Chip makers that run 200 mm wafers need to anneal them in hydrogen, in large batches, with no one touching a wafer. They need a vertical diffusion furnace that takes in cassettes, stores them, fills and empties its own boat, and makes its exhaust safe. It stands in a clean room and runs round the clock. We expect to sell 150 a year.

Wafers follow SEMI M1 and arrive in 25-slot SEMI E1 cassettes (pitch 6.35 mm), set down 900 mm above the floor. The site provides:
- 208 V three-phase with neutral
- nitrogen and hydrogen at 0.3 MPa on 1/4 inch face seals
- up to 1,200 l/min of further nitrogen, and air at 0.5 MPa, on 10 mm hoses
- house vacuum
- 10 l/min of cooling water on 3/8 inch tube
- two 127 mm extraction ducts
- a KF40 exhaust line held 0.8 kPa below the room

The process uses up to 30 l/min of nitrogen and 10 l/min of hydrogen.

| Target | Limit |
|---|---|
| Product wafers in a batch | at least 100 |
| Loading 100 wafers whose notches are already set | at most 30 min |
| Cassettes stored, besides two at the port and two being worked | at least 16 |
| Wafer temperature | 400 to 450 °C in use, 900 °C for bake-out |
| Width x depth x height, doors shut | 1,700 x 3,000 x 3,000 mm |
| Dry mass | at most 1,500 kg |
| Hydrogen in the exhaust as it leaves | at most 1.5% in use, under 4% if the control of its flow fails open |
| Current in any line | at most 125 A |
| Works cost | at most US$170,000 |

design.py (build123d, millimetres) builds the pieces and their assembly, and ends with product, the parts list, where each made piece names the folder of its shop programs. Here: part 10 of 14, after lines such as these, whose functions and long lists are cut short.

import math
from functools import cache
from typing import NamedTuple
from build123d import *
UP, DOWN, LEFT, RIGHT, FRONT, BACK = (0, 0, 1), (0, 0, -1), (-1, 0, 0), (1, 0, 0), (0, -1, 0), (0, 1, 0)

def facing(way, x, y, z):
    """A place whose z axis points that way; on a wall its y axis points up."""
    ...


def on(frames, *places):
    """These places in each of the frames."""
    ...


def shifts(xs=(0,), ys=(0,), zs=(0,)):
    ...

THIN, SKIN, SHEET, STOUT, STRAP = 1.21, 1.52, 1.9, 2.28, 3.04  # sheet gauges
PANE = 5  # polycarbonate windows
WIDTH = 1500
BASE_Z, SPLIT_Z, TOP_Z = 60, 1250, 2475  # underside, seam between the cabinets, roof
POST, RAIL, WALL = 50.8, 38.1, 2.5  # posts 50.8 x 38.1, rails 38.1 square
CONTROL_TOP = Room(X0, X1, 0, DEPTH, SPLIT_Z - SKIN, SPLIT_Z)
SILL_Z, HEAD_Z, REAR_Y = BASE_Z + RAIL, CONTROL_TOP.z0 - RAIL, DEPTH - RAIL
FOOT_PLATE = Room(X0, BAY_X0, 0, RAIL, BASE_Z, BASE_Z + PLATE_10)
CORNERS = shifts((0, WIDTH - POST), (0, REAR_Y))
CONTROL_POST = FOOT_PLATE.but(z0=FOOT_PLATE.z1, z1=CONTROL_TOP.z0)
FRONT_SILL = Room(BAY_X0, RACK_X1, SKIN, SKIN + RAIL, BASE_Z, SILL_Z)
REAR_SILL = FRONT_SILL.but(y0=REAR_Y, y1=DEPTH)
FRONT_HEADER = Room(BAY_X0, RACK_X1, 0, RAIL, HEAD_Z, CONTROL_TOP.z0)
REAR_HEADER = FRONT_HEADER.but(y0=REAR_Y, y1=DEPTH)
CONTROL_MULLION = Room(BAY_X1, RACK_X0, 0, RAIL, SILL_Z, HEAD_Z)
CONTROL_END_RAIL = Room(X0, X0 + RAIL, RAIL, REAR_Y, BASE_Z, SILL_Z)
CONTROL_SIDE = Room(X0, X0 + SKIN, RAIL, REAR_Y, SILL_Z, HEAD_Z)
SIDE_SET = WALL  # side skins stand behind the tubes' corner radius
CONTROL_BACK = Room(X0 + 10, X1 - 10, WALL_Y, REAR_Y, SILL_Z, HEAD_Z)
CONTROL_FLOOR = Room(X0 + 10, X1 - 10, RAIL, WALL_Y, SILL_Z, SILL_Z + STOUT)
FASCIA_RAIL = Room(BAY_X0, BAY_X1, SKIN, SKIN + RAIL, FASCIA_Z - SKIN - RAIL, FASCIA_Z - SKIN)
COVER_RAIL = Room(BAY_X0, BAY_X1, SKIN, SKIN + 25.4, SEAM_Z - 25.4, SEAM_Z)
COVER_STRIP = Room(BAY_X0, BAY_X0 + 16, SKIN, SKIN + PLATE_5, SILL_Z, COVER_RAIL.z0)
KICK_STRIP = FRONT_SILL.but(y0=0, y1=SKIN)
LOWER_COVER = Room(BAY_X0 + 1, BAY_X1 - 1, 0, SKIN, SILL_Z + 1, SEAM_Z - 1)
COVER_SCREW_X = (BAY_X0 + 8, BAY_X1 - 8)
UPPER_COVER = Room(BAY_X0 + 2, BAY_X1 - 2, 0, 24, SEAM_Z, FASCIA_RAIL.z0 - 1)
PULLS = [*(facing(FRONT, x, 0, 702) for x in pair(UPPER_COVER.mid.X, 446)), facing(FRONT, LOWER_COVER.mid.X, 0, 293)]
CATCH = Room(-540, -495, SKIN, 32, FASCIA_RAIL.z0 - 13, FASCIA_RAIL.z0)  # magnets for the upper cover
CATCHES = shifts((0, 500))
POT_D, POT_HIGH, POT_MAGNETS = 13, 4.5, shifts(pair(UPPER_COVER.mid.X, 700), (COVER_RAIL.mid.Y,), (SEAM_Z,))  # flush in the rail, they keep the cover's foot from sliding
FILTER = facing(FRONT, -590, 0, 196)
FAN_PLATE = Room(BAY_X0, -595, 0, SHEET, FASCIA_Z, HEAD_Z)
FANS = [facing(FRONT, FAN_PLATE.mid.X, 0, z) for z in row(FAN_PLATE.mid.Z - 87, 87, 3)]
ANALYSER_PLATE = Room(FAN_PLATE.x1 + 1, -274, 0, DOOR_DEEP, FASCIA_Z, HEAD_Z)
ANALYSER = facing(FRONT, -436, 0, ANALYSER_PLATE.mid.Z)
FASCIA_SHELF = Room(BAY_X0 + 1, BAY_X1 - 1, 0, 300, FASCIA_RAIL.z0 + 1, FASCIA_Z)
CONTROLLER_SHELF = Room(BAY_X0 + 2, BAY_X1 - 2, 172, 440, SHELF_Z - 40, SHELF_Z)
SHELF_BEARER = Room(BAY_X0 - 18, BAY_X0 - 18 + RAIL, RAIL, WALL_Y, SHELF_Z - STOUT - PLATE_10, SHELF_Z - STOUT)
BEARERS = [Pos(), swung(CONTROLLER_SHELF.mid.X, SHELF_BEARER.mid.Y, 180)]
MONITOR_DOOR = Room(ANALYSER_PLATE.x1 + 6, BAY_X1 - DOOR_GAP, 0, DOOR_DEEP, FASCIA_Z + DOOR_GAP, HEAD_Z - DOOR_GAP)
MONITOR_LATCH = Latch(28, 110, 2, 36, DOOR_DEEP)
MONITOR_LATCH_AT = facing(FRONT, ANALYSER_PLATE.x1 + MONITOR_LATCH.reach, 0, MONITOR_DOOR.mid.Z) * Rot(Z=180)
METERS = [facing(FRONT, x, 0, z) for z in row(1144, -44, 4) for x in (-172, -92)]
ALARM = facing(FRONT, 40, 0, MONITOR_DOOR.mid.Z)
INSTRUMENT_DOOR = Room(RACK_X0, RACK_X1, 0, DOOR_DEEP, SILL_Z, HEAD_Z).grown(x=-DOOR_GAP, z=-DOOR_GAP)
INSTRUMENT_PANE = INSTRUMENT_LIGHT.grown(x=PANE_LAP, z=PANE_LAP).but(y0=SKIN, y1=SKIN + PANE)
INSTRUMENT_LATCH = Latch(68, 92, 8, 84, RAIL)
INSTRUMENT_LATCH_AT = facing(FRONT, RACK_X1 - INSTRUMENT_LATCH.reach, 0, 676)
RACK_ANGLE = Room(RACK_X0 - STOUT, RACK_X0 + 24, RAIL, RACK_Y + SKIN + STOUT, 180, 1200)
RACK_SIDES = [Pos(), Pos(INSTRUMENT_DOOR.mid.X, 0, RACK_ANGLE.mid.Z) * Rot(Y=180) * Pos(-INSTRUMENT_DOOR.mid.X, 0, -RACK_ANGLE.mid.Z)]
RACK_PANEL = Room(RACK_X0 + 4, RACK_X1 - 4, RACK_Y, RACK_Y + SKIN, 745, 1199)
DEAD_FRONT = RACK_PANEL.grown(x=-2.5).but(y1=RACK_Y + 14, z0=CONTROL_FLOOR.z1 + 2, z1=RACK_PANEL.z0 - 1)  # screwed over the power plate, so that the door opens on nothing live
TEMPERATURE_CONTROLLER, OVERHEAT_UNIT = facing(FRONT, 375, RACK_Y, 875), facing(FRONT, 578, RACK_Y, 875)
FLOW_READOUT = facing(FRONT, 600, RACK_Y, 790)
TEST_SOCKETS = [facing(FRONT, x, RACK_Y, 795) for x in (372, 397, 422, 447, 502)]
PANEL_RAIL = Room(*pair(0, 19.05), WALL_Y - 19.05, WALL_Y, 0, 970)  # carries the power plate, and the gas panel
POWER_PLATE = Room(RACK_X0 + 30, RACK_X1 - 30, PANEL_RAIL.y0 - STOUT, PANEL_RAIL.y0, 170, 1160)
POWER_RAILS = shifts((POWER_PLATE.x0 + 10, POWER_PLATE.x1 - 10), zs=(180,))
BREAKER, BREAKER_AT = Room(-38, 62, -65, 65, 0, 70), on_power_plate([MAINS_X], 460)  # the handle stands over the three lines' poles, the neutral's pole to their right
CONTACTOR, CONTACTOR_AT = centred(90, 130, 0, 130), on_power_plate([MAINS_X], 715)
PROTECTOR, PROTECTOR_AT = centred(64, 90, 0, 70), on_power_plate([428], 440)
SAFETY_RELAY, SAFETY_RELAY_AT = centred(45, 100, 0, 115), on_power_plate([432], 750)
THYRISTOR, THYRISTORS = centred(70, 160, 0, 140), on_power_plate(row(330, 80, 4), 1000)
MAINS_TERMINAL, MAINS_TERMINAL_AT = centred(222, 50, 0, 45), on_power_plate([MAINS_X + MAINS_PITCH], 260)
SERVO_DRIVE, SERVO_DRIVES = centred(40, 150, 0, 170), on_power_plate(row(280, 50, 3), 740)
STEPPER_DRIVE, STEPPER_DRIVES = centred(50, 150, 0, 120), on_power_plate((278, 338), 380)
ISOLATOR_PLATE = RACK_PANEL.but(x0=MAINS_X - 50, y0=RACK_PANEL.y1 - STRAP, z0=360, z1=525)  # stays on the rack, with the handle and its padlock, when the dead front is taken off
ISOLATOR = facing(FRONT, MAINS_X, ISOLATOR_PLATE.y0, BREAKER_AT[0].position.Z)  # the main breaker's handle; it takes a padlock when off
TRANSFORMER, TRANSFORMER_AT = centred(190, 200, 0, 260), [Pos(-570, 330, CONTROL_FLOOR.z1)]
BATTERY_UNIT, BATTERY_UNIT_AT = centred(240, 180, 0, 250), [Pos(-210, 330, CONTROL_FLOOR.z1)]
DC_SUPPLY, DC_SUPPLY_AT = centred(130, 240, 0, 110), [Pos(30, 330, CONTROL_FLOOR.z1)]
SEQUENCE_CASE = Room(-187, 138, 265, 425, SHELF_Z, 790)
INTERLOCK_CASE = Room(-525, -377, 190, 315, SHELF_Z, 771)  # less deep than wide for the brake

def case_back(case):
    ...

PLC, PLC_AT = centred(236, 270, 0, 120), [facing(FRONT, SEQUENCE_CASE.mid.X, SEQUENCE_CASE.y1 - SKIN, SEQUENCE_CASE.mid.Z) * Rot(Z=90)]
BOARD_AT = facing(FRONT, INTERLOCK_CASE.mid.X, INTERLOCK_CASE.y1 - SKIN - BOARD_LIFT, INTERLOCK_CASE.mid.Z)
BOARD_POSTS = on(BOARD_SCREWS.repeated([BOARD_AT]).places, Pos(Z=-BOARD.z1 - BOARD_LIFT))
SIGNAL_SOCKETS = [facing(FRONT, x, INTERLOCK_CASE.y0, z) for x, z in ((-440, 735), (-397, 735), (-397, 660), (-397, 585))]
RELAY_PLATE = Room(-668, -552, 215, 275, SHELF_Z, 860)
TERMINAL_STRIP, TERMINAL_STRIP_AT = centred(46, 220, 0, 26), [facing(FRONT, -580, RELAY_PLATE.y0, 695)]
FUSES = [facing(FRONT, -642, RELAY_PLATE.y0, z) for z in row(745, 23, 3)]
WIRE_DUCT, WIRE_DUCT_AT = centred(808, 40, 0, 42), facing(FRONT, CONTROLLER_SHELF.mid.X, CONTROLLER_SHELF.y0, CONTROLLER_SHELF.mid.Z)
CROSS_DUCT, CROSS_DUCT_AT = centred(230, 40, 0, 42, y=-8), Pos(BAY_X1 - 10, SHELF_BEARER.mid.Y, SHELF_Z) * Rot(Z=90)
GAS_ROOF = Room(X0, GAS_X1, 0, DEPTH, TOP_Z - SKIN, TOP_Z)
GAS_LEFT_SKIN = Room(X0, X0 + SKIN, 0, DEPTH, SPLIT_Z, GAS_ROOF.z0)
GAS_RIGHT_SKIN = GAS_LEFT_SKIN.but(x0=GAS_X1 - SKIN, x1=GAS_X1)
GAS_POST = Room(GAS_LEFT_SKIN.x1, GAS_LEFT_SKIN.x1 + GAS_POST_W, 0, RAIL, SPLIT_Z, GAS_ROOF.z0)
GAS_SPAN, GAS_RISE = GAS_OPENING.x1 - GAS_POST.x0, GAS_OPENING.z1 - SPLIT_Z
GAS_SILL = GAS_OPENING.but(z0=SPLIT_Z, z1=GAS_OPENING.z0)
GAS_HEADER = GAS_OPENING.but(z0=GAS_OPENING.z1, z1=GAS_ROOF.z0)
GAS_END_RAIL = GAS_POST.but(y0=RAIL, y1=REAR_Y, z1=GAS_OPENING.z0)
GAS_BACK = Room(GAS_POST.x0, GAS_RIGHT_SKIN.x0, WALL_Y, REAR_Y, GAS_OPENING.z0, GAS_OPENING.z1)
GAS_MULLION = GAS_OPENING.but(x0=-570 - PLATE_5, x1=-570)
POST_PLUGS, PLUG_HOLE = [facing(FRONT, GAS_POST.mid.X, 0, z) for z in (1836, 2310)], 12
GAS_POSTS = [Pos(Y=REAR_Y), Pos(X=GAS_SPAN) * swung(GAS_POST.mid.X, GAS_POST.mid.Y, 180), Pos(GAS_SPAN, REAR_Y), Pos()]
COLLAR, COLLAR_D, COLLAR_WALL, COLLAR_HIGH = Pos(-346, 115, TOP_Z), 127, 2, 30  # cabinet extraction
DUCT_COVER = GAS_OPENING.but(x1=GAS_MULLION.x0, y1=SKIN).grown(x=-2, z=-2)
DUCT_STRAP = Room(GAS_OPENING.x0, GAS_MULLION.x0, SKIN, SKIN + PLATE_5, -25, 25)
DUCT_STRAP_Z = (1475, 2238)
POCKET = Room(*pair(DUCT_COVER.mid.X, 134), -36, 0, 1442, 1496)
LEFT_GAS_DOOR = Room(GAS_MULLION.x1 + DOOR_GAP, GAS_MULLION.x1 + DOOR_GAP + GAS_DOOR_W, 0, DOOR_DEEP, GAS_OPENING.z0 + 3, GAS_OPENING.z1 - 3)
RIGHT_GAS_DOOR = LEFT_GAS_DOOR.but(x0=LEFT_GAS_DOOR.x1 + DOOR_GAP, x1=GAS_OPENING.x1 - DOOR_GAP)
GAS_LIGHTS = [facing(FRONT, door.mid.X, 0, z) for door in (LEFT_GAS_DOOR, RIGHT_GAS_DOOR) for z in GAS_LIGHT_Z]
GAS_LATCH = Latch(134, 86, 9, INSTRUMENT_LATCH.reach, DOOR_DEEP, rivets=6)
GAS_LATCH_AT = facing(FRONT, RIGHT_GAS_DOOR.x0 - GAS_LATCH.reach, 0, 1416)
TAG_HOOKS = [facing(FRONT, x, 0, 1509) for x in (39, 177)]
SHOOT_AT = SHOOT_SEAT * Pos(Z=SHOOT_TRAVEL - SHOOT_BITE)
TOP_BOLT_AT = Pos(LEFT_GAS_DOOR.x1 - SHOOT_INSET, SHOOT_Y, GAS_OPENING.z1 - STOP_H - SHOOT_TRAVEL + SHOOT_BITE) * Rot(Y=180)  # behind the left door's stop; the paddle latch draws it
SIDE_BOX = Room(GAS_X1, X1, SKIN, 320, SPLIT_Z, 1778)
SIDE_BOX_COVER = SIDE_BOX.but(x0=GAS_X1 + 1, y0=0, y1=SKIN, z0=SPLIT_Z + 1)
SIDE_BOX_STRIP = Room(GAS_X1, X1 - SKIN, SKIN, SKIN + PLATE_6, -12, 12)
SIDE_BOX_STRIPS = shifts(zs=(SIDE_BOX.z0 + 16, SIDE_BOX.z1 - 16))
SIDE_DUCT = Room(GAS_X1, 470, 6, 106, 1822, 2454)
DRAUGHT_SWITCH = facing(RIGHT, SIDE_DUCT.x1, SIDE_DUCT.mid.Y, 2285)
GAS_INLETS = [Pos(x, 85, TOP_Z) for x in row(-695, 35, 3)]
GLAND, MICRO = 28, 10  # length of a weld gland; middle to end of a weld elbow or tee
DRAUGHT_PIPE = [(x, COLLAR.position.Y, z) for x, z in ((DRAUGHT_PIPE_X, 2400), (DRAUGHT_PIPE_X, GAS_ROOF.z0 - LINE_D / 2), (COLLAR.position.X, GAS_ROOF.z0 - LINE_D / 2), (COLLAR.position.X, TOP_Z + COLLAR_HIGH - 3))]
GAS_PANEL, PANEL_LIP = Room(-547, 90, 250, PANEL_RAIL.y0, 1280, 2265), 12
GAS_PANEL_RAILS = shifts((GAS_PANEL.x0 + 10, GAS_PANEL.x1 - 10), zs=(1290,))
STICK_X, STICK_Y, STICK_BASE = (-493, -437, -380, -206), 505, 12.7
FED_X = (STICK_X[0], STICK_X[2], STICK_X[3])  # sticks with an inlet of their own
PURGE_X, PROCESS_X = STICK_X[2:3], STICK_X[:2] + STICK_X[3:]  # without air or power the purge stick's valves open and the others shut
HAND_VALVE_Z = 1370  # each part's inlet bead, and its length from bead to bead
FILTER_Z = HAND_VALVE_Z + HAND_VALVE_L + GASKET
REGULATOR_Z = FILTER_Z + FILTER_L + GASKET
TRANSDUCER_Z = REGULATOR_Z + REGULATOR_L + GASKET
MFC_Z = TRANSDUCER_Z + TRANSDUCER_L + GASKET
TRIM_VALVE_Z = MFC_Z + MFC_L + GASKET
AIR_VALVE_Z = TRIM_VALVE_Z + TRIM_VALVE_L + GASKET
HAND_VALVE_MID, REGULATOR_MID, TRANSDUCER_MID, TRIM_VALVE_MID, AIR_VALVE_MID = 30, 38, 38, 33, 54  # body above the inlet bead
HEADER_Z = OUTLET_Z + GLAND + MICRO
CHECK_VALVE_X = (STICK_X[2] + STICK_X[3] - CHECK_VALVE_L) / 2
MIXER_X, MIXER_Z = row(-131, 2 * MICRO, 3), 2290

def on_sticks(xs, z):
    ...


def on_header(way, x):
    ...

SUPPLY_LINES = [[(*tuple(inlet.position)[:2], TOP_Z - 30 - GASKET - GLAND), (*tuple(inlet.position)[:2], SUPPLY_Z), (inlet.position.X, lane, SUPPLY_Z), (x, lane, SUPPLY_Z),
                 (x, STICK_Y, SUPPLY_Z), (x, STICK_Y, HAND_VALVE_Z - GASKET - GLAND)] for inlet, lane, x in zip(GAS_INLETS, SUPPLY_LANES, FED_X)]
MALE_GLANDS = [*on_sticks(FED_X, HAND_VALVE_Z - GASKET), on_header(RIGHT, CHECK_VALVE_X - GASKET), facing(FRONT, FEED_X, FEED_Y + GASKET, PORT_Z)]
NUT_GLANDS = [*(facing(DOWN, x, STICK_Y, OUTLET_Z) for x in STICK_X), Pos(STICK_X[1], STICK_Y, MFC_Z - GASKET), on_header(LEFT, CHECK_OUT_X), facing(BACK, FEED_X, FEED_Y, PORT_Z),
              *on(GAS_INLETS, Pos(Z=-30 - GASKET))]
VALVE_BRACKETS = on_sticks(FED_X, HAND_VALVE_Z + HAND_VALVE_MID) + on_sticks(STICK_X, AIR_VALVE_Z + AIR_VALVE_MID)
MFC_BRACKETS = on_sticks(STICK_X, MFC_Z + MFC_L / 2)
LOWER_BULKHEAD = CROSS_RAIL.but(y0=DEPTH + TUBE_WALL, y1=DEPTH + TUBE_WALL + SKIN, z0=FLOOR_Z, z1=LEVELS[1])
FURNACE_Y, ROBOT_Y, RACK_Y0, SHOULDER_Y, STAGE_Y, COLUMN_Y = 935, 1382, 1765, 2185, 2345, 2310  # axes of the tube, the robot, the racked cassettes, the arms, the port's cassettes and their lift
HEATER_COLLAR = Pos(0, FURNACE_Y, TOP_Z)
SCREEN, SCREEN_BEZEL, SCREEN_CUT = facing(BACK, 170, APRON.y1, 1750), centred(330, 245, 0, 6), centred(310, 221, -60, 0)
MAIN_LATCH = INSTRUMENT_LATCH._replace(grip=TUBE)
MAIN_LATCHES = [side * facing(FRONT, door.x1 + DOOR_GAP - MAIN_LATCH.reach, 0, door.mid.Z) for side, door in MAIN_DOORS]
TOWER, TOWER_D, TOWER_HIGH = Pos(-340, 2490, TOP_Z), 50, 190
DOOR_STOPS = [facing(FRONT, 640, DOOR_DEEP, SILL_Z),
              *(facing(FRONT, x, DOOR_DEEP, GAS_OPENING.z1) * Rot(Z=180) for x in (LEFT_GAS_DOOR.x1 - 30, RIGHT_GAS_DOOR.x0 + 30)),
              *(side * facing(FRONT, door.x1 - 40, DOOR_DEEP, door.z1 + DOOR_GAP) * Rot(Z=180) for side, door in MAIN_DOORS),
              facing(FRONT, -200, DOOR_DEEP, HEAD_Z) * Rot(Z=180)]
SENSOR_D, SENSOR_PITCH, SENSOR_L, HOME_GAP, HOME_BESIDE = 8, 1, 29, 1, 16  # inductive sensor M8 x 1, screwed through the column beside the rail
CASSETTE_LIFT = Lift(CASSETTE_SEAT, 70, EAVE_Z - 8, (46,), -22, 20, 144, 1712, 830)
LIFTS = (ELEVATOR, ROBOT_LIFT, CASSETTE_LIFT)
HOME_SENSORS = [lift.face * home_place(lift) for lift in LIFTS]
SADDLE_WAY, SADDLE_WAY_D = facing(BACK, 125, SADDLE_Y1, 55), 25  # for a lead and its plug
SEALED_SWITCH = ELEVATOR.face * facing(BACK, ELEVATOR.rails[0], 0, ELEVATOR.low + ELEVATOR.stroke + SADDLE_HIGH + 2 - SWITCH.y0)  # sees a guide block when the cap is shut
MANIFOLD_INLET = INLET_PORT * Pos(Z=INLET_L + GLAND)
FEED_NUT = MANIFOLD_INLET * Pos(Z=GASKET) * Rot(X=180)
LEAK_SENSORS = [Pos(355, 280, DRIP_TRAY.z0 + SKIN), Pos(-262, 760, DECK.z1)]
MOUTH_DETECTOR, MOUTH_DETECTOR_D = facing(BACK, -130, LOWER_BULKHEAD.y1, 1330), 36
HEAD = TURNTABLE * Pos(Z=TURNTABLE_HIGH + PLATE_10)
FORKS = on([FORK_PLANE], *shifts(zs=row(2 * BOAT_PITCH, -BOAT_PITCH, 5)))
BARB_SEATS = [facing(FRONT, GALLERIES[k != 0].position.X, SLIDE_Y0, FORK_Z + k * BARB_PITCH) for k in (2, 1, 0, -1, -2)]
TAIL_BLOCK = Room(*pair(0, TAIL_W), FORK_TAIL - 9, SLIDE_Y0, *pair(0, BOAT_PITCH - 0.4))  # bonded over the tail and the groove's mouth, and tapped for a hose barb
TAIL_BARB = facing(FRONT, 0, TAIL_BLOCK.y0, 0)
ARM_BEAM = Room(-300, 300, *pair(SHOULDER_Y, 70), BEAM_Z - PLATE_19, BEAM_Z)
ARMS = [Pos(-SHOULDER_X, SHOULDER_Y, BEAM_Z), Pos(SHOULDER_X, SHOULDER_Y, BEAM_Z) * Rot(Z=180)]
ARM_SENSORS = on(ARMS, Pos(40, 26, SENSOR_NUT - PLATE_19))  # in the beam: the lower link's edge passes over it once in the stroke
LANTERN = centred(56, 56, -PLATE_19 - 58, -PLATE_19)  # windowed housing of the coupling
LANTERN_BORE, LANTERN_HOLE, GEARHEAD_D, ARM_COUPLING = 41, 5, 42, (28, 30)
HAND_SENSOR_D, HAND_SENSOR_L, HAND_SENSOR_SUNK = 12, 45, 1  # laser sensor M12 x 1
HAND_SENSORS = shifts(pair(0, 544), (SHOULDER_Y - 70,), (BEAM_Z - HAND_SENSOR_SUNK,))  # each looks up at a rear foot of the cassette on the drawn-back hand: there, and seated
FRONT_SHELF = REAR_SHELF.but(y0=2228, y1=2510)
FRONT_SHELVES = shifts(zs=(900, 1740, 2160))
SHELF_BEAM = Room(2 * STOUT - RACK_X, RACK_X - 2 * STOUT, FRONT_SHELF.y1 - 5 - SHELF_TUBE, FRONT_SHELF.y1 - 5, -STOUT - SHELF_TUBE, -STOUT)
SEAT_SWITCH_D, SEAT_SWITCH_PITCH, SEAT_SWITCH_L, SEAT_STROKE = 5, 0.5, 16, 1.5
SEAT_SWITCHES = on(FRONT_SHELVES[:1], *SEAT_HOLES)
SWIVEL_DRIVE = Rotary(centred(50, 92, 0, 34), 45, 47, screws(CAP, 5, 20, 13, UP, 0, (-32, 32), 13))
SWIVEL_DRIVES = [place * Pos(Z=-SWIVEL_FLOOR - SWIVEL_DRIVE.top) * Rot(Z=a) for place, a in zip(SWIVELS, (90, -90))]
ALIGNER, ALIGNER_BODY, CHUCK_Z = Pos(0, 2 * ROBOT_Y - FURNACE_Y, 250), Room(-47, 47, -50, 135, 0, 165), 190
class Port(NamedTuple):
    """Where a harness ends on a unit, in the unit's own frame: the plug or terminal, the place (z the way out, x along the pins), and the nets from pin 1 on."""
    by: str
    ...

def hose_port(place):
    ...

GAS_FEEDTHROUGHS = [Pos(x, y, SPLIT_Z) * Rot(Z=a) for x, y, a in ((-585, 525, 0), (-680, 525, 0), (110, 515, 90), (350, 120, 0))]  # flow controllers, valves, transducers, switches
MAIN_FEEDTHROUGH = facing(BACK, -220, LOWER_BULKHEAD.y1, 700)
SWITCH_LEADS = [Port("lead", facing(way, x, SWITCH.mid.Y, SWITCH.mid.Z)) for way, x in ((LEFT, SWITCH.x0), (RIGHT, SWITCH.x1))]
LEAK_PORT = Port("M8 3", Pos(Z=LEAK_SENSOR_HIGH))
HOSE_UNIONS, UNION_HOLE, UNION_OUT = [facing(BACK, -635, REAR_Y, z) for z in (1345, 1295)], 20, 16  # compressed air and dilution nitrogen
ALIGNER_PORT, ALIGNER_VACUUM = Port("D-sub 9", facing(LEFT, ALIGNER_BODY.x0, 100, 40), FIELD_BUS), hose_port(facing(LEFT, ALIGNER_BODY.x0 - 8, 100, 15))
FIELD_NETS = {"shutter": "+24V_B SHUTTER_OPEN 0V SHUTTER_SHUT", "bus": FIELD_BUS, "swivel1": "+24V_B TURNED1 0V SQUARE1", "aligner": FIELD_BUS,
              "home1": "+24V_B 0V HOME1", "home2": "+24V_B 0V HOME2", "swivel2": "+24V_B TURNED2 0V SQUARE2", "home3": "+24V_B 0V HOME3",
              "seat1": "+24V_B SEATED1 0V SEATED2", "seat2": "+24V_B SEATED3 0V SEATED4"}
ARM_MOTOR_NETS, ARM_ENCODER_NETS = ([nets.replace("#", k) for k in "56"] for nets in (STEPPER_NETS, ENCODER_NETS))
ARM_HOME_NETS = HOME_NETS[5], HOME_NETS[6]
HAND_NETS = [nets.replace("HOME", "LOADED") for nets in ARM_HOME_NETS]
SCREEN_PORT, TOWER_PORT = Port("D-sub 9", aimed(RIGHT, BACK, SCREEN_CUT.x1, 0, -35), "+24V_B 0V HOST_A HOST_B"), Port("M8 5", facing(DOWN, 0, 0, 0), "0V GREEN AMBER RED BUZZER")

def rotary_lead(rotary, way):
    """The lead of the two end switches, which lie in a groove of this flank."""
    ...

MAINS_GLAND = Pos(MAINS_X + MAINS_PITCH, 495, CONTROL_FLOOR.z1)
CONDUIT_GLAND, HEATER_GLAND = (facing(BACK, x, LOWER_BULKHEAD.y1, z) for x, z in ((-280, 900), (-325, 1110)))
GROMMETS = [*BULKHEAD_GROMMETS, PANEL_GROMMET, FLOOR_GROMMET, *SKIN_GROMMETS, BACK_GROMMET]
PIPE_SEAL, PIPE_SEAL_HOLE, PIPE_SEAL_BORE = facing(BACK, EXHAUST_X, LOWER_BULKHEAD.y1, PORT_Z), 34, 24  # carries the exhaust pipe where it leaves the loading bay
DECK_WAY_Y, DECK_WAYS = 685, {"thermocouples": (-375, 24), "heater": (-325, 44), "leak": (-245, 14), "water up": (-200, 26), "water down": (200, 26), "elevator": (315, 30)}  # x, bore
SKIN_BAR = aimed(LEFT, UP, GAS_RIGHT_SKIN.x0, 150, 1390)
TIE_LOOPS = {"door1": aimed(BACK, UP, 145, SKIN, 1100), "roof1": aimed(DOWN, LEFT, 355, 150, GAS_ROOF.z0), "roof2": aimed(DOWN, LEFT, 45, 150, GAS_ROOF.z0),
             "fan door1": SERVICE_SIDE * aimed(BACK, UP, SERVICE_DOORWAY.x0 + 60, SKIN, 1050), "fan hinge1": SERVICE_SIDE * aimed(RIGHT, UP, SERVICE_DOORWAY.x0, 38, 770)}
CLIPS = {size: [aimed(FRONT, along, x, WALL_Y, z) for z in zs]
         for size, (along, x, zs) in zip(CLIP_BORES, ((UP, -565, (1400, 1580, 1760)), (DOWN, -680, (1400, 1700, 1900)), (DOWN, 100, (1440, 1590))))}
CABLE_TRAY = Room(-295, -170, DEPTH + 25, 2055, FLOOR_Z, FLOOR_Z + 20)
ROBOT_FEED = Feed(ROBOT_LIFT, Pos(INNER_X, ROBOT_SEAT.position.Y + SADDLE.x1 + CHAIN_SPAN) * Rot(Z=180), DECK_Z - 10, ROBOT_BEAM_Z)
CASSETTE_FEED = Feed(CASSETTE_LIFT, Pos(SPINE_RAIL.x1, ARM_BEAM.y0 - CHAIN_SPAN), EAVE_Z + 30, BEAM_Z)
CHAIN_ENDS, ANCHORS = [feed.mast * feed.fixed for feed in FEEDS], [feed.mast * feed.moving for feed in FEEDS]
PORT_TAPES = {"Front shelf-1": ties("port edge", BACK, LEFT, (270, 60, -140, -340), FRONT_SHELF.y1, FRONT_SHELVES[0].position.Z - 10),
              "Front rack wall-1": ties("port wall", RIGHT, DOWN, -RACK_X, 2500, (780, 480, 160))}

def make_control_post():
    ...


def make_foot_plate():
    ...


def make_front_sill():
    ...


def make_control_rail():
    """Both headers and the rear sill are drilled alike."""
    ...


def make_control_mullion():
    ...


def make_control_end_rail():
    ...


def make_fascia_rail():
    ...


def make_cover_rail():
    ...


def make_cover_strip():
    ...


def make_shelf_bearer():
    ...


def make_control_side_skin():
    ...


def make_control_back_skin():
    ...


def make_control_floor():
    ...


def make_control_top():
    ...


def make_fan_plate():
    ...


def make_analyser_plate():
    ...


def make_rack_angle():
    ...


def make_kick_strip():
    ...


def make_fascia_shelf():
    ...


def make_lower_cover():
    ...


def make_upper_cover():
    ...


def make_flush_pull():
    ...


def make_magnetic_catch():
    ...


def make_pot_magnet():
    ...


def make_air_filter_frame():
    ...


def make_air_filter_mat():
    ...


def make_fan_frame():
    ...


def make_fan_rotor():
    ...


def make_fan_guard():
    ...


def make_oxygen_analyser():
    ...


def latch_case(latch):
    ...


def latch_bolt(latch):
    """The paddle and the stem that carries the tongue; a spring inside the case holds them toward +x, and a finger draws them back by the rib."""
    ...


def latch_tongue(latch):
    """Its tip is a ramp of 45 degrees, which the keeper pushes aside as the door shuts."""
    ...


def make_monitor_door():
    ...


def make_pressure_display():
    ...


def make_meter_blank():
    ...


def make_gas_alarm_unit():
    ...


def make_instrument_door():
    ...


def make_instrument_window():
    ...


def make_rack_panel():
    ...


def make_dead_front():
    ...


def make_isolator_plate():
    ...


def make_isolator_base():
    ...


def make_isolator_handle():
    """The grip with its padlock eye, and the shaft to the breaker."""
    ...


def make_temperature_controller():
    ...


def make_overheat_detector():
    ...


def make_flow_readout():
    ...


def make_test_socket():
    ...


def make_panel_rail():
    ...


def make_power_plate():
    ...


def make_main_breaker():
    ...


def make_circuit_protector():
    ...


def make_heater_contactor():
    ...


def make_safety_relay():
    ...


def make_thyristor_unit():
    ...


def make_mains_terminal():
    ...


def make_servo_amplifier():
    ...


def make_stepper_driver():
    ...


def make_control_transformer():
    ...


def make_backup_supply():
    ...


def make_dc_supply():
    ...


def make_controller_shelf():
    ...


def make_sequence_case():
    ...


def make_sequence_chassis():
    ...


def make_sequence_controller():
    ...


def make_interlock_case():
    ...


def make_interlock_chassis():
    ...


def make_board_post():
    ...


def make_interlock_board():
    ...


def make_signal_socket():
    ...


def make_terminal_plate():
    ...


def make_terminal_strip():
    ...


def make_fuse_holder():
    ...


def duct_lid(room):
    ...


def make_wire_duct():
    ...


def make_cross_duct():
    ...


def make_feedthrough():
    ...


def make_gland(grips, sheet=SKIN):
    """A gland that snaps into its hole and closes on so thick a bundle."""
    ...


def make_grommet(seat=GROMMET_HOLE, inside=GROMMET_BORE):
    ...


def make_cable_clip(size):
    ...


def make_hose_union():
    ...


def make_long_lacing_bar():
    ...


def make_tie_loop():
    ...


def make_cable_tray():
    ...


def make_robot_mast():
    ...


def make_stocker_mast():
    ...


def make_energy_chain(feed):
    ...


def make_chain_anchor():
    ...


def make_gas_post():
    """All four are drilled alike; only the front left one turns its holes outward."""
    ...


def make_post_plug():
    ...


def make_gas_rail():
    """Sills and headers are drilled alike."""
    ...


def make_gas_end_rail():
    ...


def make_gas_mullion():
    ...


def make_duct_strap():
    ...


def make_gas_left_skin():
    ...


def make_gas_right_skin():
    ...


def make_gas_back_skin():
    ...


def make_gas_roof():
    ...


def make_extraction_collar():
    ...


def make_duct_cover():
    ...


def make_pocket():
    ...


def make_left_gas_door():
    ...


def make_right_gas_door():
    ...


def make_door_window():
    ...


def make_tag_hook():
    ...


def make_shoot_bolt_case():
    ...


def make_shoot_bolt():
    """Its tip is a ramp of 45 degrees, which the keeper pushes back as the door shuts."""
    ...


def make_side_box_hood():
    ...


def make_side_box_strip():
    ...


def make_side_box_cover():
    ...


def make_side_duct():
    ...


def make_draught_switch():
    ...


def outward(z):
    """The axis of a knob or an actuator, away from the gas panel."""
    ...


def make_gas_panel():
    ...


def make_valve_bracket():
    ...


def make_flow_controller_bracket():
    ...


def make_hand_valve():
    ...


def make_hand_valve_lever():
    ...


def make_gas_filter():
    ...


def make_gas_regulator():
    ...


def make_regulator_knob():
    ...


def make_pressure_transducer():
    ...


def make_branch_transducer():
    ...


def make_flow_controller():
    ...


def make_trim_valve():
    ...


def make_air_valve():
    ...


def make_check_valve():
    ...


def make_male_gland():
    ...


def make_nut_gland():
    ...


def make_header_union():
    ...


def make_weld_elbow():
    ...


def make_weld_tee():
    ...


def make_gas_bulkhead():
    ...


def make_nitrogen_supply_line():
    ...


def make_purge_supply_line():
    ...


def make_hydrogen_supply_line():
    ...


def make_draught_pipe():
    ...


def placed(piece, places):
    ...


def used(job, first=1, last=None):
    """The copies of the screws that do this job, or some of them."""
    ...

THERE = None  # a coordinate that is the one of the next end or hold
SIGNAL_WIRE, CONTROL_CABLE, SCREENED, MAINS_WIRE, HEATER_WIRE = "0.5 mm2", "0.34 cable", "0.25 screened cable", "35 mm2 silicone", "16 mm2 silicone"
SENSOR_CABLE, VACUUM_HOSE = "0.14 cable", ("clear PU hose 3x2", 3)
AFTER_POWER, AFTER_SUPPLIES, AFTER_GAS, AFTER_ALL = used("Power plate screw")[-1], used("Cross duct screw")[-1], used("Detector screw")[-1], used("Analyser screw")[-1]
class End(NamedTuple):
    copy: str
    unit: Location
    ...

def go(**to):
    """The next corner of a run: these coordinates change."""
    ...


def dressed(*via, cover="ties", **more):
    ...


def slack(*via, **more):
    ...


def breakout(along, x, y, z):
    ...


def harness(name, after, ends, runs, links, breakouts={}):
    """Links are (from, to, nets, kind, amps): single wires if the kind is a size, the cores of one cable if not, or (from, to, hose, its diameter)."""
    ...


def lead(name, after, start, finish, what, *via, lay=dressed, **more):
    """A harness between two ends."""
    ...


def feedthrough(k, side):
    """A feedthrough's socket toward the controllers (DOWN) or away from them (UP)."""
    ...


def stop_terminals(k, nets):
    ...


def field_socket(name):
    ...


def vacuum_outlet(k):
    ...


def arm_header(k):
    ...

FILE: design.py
def handler_harnesses():
    """The forks' hoses, the arms' leads with a spare turn each, and what the field terminal serves."""
    for k, (fork, seat) in enumerate(zip(FORKS, BARB_SEATS), 1):
        yield lead(f"Fork hose {k}", used("Pitch plate screw")[-1], End(f"{'Single' if k == 3 else 'Stack'} carriage-1", HEAD, hose_port(seat)),
                   End(f"Fork tail block-{k}", fork, hose_port(TAIL_BARB)), ("clear PU hose 2x1.2", 2), go(x=28 - TAIL_BLOCK.y0), go(y=THERE, z=THERE), lay=slack)
    turns = ((go(y=SHOULDER_Y - 3), go(x=-185, z=ARM_BEAM.z0 - 80), go(x=-222), go(y=THERE, z=THERE), "left beam1", go(x=-145), go(y=SHOULDER_Y + 24, z=ARM_BEAM.z0 - 125), go(x=-205, y=THERE, z=THERE)),
             (go(y=SHOULDER_Y), go(x=-115, z=ARM_BEAM.z0 - 90), go(x=-30, z=(CASSETTE_LIFT.saddle * SADDLE_WAY).position.Z), go(x=60), go(x=210, y=SHOULDER_Y - 15), go(y=THERE, z=THERE), "right beam1",
              go(x=110), go(y=SHOULDER_Y + 22, z=ARM_BEAM.z0 - 115), go(x=200, y=THERE, z=THERE)))
    spurs = [(tie, go(x=x), go(y=THERE, z=ARM_BEAM.z0 - 40), go(x=THERE)) for tie, x in (("left beam1", -165), ("right beam1", 140))]
    for k, (arm, turn, spur, motor, encoder, home) in enumerate(zip(ARMS, turns, spurs, ARM_MOTOR_NETS, ARM_ENCODER_NETS, ARM_HOME_NETS), 1):
        ends = {"board": arm_header(k + 2), "motor": End(f"Arm motor-{k}", arm, Port("lead", facing(RIGHT, GEARHEAD_D / 2, 0, LANTERN.z0 - 45))),
                "home": End(f"Home sensor-{len(LIFTS) + k}", ARM_SENSORS[k - 1], Port("lead", facing(DOWN, 0, 0, -SENSOR_L))),
                "hand": End(f"Hand sensor-{k}", HAND_SENSORS[k - 1], Port("lead", facing(DOWN, 0, 0, -HAND_SENSOR_L)))}
        to_hand = dressed(spur[0], go(x=(-172, 147)[k - 1]), go(z=ARM_BEAM.z0 - 20), go(y=ARM_BEAM.y0 + 18), go(x=(-205, 185)[k - 1]), go(y=THERE, z=ARM_BEAM.z0 - 55), go(x=THERE), "hand", cover="twisted")
        yield harness(f"Arm lead {k}", AFTER_SUPPLIES, ends, [dressed("board", *turn, "motor", cover="sleeve"), dressed(*spur, "home", cover="twisted"), to_hand],
                      [("board", "motor", motor, "0.25 mm2", 1.4), ("board", "motor", encoder, "0.14 mm2", 0.05), ("board", "home", home, "0.14 mm2", 0.03),
                       ("board", "hand", HAND_NETS[k - 1], "0.14 mm2", 0.03)])
    homes = {f"home{k}": End(f"Home sensor-{k}", place, Port("lead", facing(DOWN, 0, 0, -SENSOR_L))) for k, place in enumerate(HOME_SENSORS, 1)}
    lifts = {name: homes[name] for name in ("home1", "home2")}
    yield harness("Lift sensor leads", AFTER_SUPPLIES, lifts | {f"{name} plug": field_socket(name) for name in lifts},
                  [dressed("home1", go(x=432), go(y=1090), go(x=THERE, y=1120, z=125), go(z=THERE), "elevator home1", go(y=1230), go(z=120), go(y=1320), go(z=THERE, y=THERE), "home way1", cover=None),
                   dressed("home2", go(x=422), go(y=1375), go(x=375, z=120), go(x=330, y=THERE, z=THERE), "home way1", cover=None), dressed("home way1", "home way2"),
                   *(dressed("home way2", go(x=x), go(y=THERE, z=165), go(x=THERE), f"{name} plug", cover=None) for name, x in zip(lifts, (-38, -28)))],
                  [(f"{name} plug", name, FIELD_NETS[name], SENSOR_CABLE, 0.03) for name in lifts])
    served = {f"swivel{k}": End(f"Swivel actuator-{k}", place, rotary_lead(SWIVEL_DRIVE, way)) for k, (place, way) in enumerate(zip(SWIVEL_DRIVES, (RIGHT, LEFT)), 1)}
    served |= {"home3": homes["home3"], "aligner": End("Wafer aligner-1", ALIGNER, ALIGNER_PORT)}
    seats = {f"switch{k}": End(f"Seat switch-{k}", place, Port("lead", facing(BACK, 0, SEAT_SWITCH_D / 2, 4 - SEAT_SWITCH_L))) for k, place in enumerate(SEAT_SWITCHES, 1)}
    under = FRONT_SHELVES[0].position.Z + SHELF_BEAM.z0 - 3
    port_runs = [*(dressed(switch, go(y=SHELF_BEAM.y0 - 30), go(y=SHELF_BEAM.y0 - 8, z=under), go(y=FRONT_SHELF.y1 + 6), go(y=THERE, z=THERE), f"port edge{k}", cover="twisted") for switch, k in zip(seats, (4, 3, 2, 1))),
                 dressed(*PORT_TAPES["Front shelf-1"], go(x=-380), go(z=850), go(x=THERE, y=THERE, z=815), *PORT_TAPES["Front rack wall-1"], go(z=120), go(x=THERE, y=2450, z=THERE), "port floor1",
                         go(y=2360), go(x=THERE, y=2190), "cassette home1", cover="sleeve")]
    port_links = [(f"seat{(k + 1) // 2} plug", switch, f"+24V_B SEATED{k}") for k, switch in enumerate(seats, 1)]
    yield harness("Stocker leads", AFTER_SUPPLIES, served | seats | {f"{name} plug": field_socket(name) for name in (*served, "seat1", "seat2")}
                  | {"vacuum": vacuum_outlet(3), "chuck": End("Wafer aligner-1", ALIGNER, ALIGNER_VACUUM)},
                  [*(slack(f"{name} plug", go(z=200 if "swivel" in name else 185), go(y=THERE), "terminal") for name in served),
                   *(dressed(f"seat{k} plug", go(z=160), go(x=THERE, y=THERE), "terminal", cover="twisted") for k in (1, 2)), *port_runs,
                   slack("terminal", go(z=70), go(x=THERE, y=1520, z=THERE), "field1", "field2", go(y=1720), go(x=THERE, y=1780), "stand1", go(y=1865), go(y=1885, z=THERE), "rail", cover="ties"),
                   slack("vacuum", go(x=-160), go(x=THERE, y=1490, z=THERE), "field1"),
                   slack("field2", go(y=1740), go(z=200), go(x=THERE, y=THERE, z=330), "left swivel1", go(y=1745, z=440), go(x=THERE, z=THERE), "swivel1"),
                   slack("field2", go(y=1715), go(x=-60, y=THERE), "switch way1", go(x=150, z=75), go(x=THERE, z=140), go(y=THERE, z=330), "right swivel1", go(y=1745, z=440), go(x=THERE, z=THERE), "swivel2"),
                   *(slack("rail", go(y=y), go(x=x, y=THERE, z=THERE), end) for end, x, y in (("aligner", -140, 1985), ("chuck", -95, 1960))),
                   dressed("rail", go(y=1975), go(x=THERE, y=2010, z=THERE), "cassette home1", go(y=THERE), go(z=THERE), "home3", cover=None)],
                  [*((f"{name} plug", name, FIELD_NETS[name], *((SCREENED, 1.3) if name == "aligner" else (SENSOR_CABLE, 0.05))) for name in served), ("vacuum", "chuck", *VACUUM_HOSE),
                   *((*link, "0.14 mm2", 0.01) for link in port_links)],
                  {"terminal": breakout(DOWN, -135, 1478, 130), "rail": breakout(BACK, -80, 1920, 124)})

def main_unit_loom():
    ends = {"wall": feedthrough(4, UP), "service door": End("Door switch-3", DOOR_STOPS[3], SWITCH_LEADS[1]), "port door": End("Door switch-4", DOOR_STOPS[4], SWITCH_LEADS[1]),
            "sealed": End("Door switch-5", SEALED_SWITCH, SWITCH_LEADS[1]), "stop": stop_terminals(1, "STOP_A1 STOP_A2 STOP_B1 STOP_B2"), "terminal": field_socket("bus"),
            "screen": End("Main controller-1", SCREEN, SCREEN_PORT), "tower": End("Signal tower-1", TOWER, TOWER_PORT), "leak": End("Leak sensor-2", LEAK_SENSORS[1], LEAK_PORT),
            "detector": End("Mouth detector-1", MOUTH_DETECTOR, Port("lead", facing(RIGHT, MOUTH_DETECTOR_D / 2, 0, 12)))}
    runs = [dressed("wall", go(y=675), go(x=THERE, y=THERE, z=790), "signals up1", "signals up2"),
            dressed("signals up2", go(z=THERE), "sealed way1", "sealed way2", go(x=THERE), go(y=740), go(z=THERE), "sealed", cover=None),
            dressed("signals up2", go(x=-210, y=THERE, z=1280), go(z=THERE), "detector", cover=None),
            dressed("signals up2", go(x=-222, z=1280), go(z=1340), go(x=DECK_WAYS["leak"][0], y=DECK_WAY_Y, z=1355), go(z=1520), go(x=THERE, y=THERE), "leak", cover=None),
            dressed("signals up2", go(z=1255), go(y=720), go(x=-405), go(x=THERE, y=760, z=1290), go(z=THERE), "service door", cover=None),
            dressed("wall", go(y=700), go(x=THERE, z=620), go(y=THERE, z=550), "signals down1", "signals down2", go(y=LOWER_BULKHEAD.y1 + 9, z=210), go(x=THERE, y=680, z=122), *(f"tray signals{k}" for k in range(1, 6)), cover="braid"),
            dressed("tray signals2", go(y=1260), go(z=200), go(x=THERE, y=THERE), "terminal", cover=None),
            dressed("tray signals5", go(y=2100, z=122), go(x=THERE), go(y=THERE, z=170), *(f"mast signals{k}" for k in range(1, 8)), go(z=THERE), go(x=-40, y=2090), go(x=THERE), "wall top1", "wall top2", cover="braid"),
            slack("wall top2", go(y=2545), go(x=-300), go(x=-280, y=2460), go(x=THERE, y=THERE), "tower"), dressed("wall top2", go(y=THERE), "wall1", "wall2", cover="braid"),
            slack("wall2", go(z=1830), go(y=2530, z=1800), go(x=-340), go(x=-160, y=THERE, z=1690), go(x=-70, z=THERE), "screen"),
            slack("wall2", go(z=1800), go(y=2525, z=1640), go(x=-330, z=1620), go(x=THERE, y=2520, z=THERE), "stop"),
            dressed("wall2", "wall3", go(z=1600), go(y=2530, z=THERE), go(x=-300), go(y=THERE), "port door", cover=None)]
    links = [("wall", name, nets or ends[name].port.nets, kind, amps) for name, nets, kind, amps in (
        ("service door", "+24V_B 0V GUARD_LINK", CONTROL_CABLE, 0.1), ("port door", "+24V_B 0V GUARD_LINK GUARDS", CONTROL_CABLE, 0.1), ("sealed", "+24V_B 0V SEALED", CONTROL_CABLE, 0.05),
        ("stop", "", CONTROL_CABLE, 0.1), ("screen", "", "0.34 screened cable", 1.3), ("terminal", "", "0.34 screened cable", 1.5), ("tower", "", CONTROL_CABLE, 0.2),
        ("detector", "+24V_B 0V H2_MOUTH", "0.34 screened cable", 0.1), ("leak", "+24V_B 0V DECK_DRY", CONTROL_CABLE, 0.07))]
    return harness("Main unit loom", used("Door switch screw", 8, 8)[0], ends, runs, links)


if __name__ == "__main__":
    assembly = Compound(children=[
        *placed(make_control_post(), on(CORNERS, CONTROL_POST.at)),  # Control post
        *placed(make_foot_plate(), on(CORNERS, FOOT_PLATE.at)),  # Foot plate
        FRONT_SILL.at * make_front_sill(),  # Front sill-1
        *placed(make_control_rail(), [REAR_SILL.at, FRONT_HEADER.at, REAR_HEADER.at]),  # Control rail
        *placed(make_control_mullion(), on(shifts(ys=(0, REAR_Y)), CONTROL_MULLION.at)),  # Control mullion
        *placed(make_control_end_rail(), on(shifts((0, WIDTH - RAIL), zs=(0, HEAD_Z - BASE_Z)), CONTROL_END_RAIL.at)),  # Control end rail
        FASCIA_RAIL.at * make_fascia_rail(),  # Fascia rail-1
        COVER_RAIL.at * make_cover_rail(),  # Cover rail-1
        *placed(make_cover_strip(), on(shifts((0, COVER_SCREW_X[1] - COVER_SCREW_X[0])), COVER_STRIP.at)),  # Cover strip
        *placed(make_shelf_bearer(), on(BEARERS, SHELF_BEARER.at)),  # Shelf bearer
        *placed(make_control_side_skin(), on(shifts((SIDE_SET, WIDTH - SKIN - SIDE_SET)), CONTROL_SIDE.at)),  # Control side skin
        CONTROL_BACK.at * make_control_back_skin(),  # Control back skin-1
        CONTROL_FLOOR.at * make_control_floor(),  # Control floor-1
        CONTROL_TOP.at * make_control_top(),  # Control top-1
        FAN_PLATE.at * make_fan_plate(),  # Fan plate-1
        ANALYSER_PLATE.at * make_analyser_plate(),  # Analyser plate-1
        *placed(make_rack_angle(), on(RACK_SIDES, RACK_ANGLE.at)),  # Rack angle
        KICK_STRIP.at * make_kick_strip(),  # Kick strip-1
        FASCIA_SHELF.at * make_fascia_shelf(),  # Fascia shelf-1
        LOWER_COVER.at * make_lower_cover(),  # Lower cover-1
        UPPER_COVER.at * make_upper_cover(),  # Upper cover-1
        *placed(make_flush_pull(), PULLS),  # Flush pull
        *placed(make_magnetic_catch(), on(CATCHES, CATCH.at)),  # Magnetic catch
        *placed(make_pot_magnet(), POT_MAGNETS),  # Pot magnet
        FILTER * make_air_filter_frame(),  # Air filter frame-1
        FILTER * make_air_filter_mat(),  # Air filter mat-1
        *placed(make_fan_frame(), on(FANS, Pos(Z=-SHEET))),  # Fan frame
        *placed(make_fan_rotor(), on(FANS, Pos(Z=-SHEET))),  # Fan rotor
        *placed(make_fan_guard(), FANS),  # Fan guard
        ANALYSER * make_oxygen_analyser(),  # Oxygen analyser-1
        MONITOR_DOOR.at * make_monitor_door(),  # Monitor door-1
        MONITOR_LATCH_AT * latch_case(MONITOR_LATCH),  # Monitor latch case-1
        MONITOR_LATCH_AT * latch_bolt(MONITOR_LATCH),  # Monitor latch bolt-1
        MONITOR_LATCH_AT * latch_tongue(MONITOR_LATCH),  # Monitor tongue-1
        *placed(make_pressure_display(), METERS[:3]),  # Pressure display
        *placed(make_meter_blank(), METERS[3:]),  # Meter blank
        ALARM * make_gas_alarm_unit(),  # Gas alarm unit-1
        INSTRUMENT_DOOR.at * make_instrument_door(),  # Instrument door-1
        *placed(latch_case(INSTRUMENT_LATCH), [INSTRUMENT_LATCH_AT, *MAIN_LATCHES]),  # Door latch case
        INSTRUMENT_LATCH_AT * latch_bolt(INSTRUMENT_LATCH),  # Instrument latch bolt-1
        *placed(latch_tongue(INSTRUMENT_LATCH), [INSTRUMENT_LATCH_AT, *on(MAIN_LATCHES, Pos(Z=INSTRUMENT_LATCH.grip - MAIN_LATCH.grip)), GAS_LATCH_AT * Pos(Z=INSTRUMENT_LATCH.grip - GAS_LATCH.grip)]),  # Door tongue
        INSTRUMENT_PANE.at * make_instrument_window(),  # Instrument window-1
        RACK_PANEL.at * make_rack_panel(),  # Rack panel-1
        DEAD_FRONT.at * make_dead_front(),  # Dead front-1
        ISOLATOR_PLATE.at * make_isolator_plate(),  # Isolator plate-1
        ISOLATOR * make_isolator_base(),  # Isolator base-1
        ISOLATOR * make_isolator_handle(),  # Isolator handle-1
        TEMPERATURE_CONTROLLER * make_temperature_controller(),  # Temperature controller-1
        OVERHEAT_UNIT * make_overheat_detector(),  # Overheat detector-1
        FLOW_READOUT * make_flow_readout(),  # Flow readout-1
        *placed(make_test_socket(), TEST_SOCKETS),  # Test socket
        *placed(make_panel_rail(), on(POWER_RAILS + GAS_PANEL_RAILS, PANEL_RAIL.at)),  # Panel rail
        POWER_PLATE.at * make_power_plate(),  # Power plate-1
        *placed(make_main_breaker(), BREAKER_AT),  # Main breaker
        *placed(make_circuit_protector(), PROTECTOR_AT),  # Circuit protector
        *placed(make_heater_contactor(), CONTACTOR_AT),  # Heater contactor
        *placed(make_safety_relay(), SAFETY_RELAY_AT),  # Safety relay
        *placed(make_thyristor_unit(), THYRISTORS),  # Thyristor unit
        *placed(make_mains_terminal(), MAINS_TERMINAL_AT),  # Mains terminal
        *placed(make_servo_amplifier(), SERVO_DRIVES),  # Servo amplifier
        *placed(make_stepper_driver(), STEPPER_DRIVES),  # Stepper driver
        *placed(make_control_transformer(), TRANSFORMER_AT),  # Control transformer
        *placed(make_backup_supply(), BATTERY_UNIT_AT),  # Backup supply
        *placed(make_dc_supply(), DC_SUPPLY_AT),  # DC supply
        CONTROLLER_SHELF.at * make_controller_shelf(),  # Controller shelf-1
        SEQUENCE_CASE.at * make_sequence_case(),  # Sequence case-1
        case_back(SEQUENCE_CASE).at * make_sequence_chassis(),  # Sequence chassis-1
        *placed(make_sequence_controller(), PLC_AT),  # Sequence controller
        INTERLOCK_CASE.at * make_interlock_case(),  # Interlock case-1
        case_back(INTERLOCK_CASE).at * make_interlock_chassis(),  # Interlock chassis-1
        *placed(make_board_post(), BOARD_POSTS),  # Board post
        BOARD_AT * make_interlock_board(),  # Interlock board-1
        *placed(make_signal_socket(), SIGNAL_SOCKETS),  # Signal socket
        RELAY_PLATE.at * make_terminal_plate(),  # Terminal plate-1
        *placed(make_terminal_strip(), TERMINAL_STRIP_AT),  # Terminal strip
        *placed(make_fuse_holder(), FUSES),  # Fuse holder
        WIRE_DUCT_AT * make_wire_duct(),  # Wire duct-1
        WIRE_DUCT_AT * duct_lid(WIRE_DUCT),  # Wire duct lid-1
        CROSS_DUCT_AT * make_cross_duct(),  # Cross duct-1
        CROSS_DUCT_AT * duct_lid(CROSS_DUCT),  # Cross duct lid-1
        *placed(make_feedthrough(), [*GAS_FEEDTHROUGHS, MAIN_FEEDTHROUGH]),  # Feedthrough
        *placed(make_gland(27, STOUT), [MAINS_GLAND, HEATER_GLAND]),  # Mains gland
        CONDUIT_GLAND * make_gland(39),  # Conduit gland-1
        *placed(make_grommet(), GROMMETS),  # Grommet
        PIPE_SEAL * make_grommet(PIPE_SEAL_HOLE, PIPE_SEAL_BORE),  # Pipe seal-1
        *placed(make_hose_union(), HOSE_UNIONS),  # Hose union
        *placed(make_cable_clip("Wide"), CLIPS["Wide"]),  # Wide clip
        *placed(make_cable_clip("Narrow"), CLIPS["Narrow"]),  # Narrow clip
        *placed(make_cable_clip("Cable"), CLIPS["Cable"]),  # Cable clip
        SKIN_BAR * make_long_lacing_bar(),  # Long lacing bar-1
        *placed(make_tie_loop(), TIE_LOOPS.values()),  # Tie loop
        CABLE_TRAY.at * make_cable_tray(),  # Cable tray-1
        ROBOT_FEED.mast * make_robot_mast(),  # Robot mast-1
        CASSETTE_FEED.mast * make_stocker_mast(),  # Stocker mast-1
        ROBOT_FEED.mast * make_energy_chain(ROBOT_FEED),  # Robot energy chain-1
        CASSETTE_FEED.mast * make_energy_chain(CASSETTE_FEED),  # Stocker energy chain-1
        *placed(make_chain_anchor(), ANCHORS),  # Chain anchor
        *placed(make_gas_post(), on(GAS_POSTS, GAS_POST.at)),  # Gas post
        *placed(make_post_plug(), POST_PLUGS),  # Post plug
        *placed(make_gas_rail(), [shift * room.at for room in (GAS_SILL, GAS_HEADER) for shift in shifts(ys=(0, REAR_Y))]),  # Gas rail
        *placed(make_gas_end_rail(), on(shifts((0, GAS_SPAN), zs=(0, GAS_RISE)), GAS_END_RAIL.at)),  # Gas end rail
        GAS_MULLION.at * make_gas_mullion(),  # Gas mullion-1
        *placed(make_duct_strap(), on(shifts(zs=DUCT_STRAP_Z), DUCT_STRAP.at)),  # Duct strap
        GAS_LEFT_SKIN.at * make_gas_left_skin(),  # Gas left skin-1
        GAS_RIGHT_SKIN.at * make_gas_right_skin(),  # Gas right skin-1
        GAS_BACK.at * make_gas_back_skin(),  # Gas back skin-1
        GAS_ROOF.at * make_gas_roof(),  # Gas roof-1
        *placed(make_extraction_collar(), [COLLAR, HEATER_COLLAR]),  # Extraction collar
        DUCT_COVER.at * make_duct_cover(),  # Duct cover-1
        POCKET.at * make_pocket(),  # Pocket-1
        LEFT_GAS_DOOR.at * make_left_gas_door(),  # Left gas door-1
        GAS_LATCH_AT * latch_case(GAS_LATCH),  # Gas latch case-1
        GAS_LATCH_AT * latch_bolt(GAS_LATCH),  # Gas latch bolt-1
        RIGHT_GAS_DOOR.at * make_right_gas_door(),  # Right gas door-1
        *placed(make_door_window(), on(GAS_LIGHTS, Pos(Z=-SKIN - PANE))),  # Door window
        *placed(make_tag_hook(), TAG_HOOKS),  # Tag hook
        *placed(make_shoot_bolt_case(), [SHOOT_AT, TOP_BOLT_AT]),  # Shoot bolt case
        *placed(make_shoot_bolt(), [SHOOT_AT, TOP_BOLT_AT]),  # Shoot bolt
        SIDE_BOX.at * make_side_box_hood(),  # Side box hood-1
        *placed(make_side_box_strip(), on(SIDE_BOX_STRIPS, SIDE_BOX_STRIP.at)),  # Side box strip
        SIDE_BOX_COVER.at * make_side_box_cover(),  # Side box cover-1
        SIDE_DUCT.at * make_side_duct(),  # Side duct-1
        DRAUGHT_SWITCH * make_draught_switch(),  # Draught switch-1
        Pos(DRAUGHT_PIPE[0]) * make_draught_pipe(),  # Draught pipe-1
        GAS_PANEL.at * make_gas_panel(),  # Gas panel-1
        *placed(make_valve_bracket(), VALVE_BRACKETS),  # Valve bracket
        *placed(make_flow_controller_bracket(), MFC_BRACKETS),  # Flow controller bracket
        *placed(make_hand_valve(), on_sticks(FED_X, HAND_VALVE_Z)),  # Hand valve
        *placed(make_hand_valve_lever(), on(on_sticks(FED_X, HAND_VALVE_Z), outward(HAND_VALVE_MID))),  # Hand valve lever
        *placed(make_gas_filter(), on_sticks(FED_X, FILTER_Z)),  # Gas filter
        *placed(make_gas_regulator(), on_sticks(FED_X, REGULATOR_Z)),  # Gas regulator
        *placed(make_regulator_knob(), on(on_sticks(FED_X, REGULATOR_Z), outward(REGULATOR_MID))),  # Regulator knob
        *placed(make_pressure_transducer(), on_sticks(FED_X[1:], TRANSDUCER_Z)),  # Pressure transducer
        *placed(make_branch_transducer(), on_sticks(FED_X[:1], TRANSDUCER_Z)),  # Branch transducer
        *placed(make_flow_controller(), on_sticks(STICK_X, MFC_Z)),  # Flow controller
        *placed(make_trim_valve(), on_sticks(PROCESS_X, TRIM_VALVE_Z)),  # Trim valve
        *placed(make_trim_valve(), on_sticks(PURGE_X, TRIM_VALVE_Z)),  # Open trim valve
        *placed(make_air_valve(), on_sticks(PROCESS_X, AIR_VALVE_Z)),  # Air valve
        *placed(make_air_valve(), on_sticks(PURGE_X, AIR_VALVE_Z)),  # Open air valve
        on_header(RIGHT, CHECK_VALVE_X) * make_check_valve(),  # Check valve-1
        *placed(make_male_gland(), MALE_GLANDS + [MANIFOLD_INLET]),  # Male gland
        *placed(make_nut_gland(), NUT_GLANDS + [FEED_NUT]),  # Nut gland
        on_header(RIGHT, STICK_X[3] + MICRO) * make_header_union(),  # Header union-1
        *placed(make_weld_elbow(), [Pos(STICK_X[2], STICK_Y, HEADER_Z), Pos(MIXER_X[0], STICK_Y, MIXER_Z)]),  # Weld elbow

        *placed(make_weld_tee(), [Pos(STICK_X[3], STICK_Y, HEADER_Z), *on_sticks(MIXER_X[1:], MIXER_Z)]),  # Weld tee
        *placed(make_gas_bulkhead(), on(GAS_INLETS, Pos(Z=-30))),  # Gas bulkhead
        Pos(SUPPLY_LINES[0][0]) * make_nitrogen_supply_line(),  # Nitrogen supply line-1
        Pos(SUPPLY_LINES[1][0]) * make_purge_supply_line(),  # Purge supply line-1
        Pos(SUPPLY_LINES[2][0]) * make_hydrogen_supply_line(),  # Hydrogen supply line-1
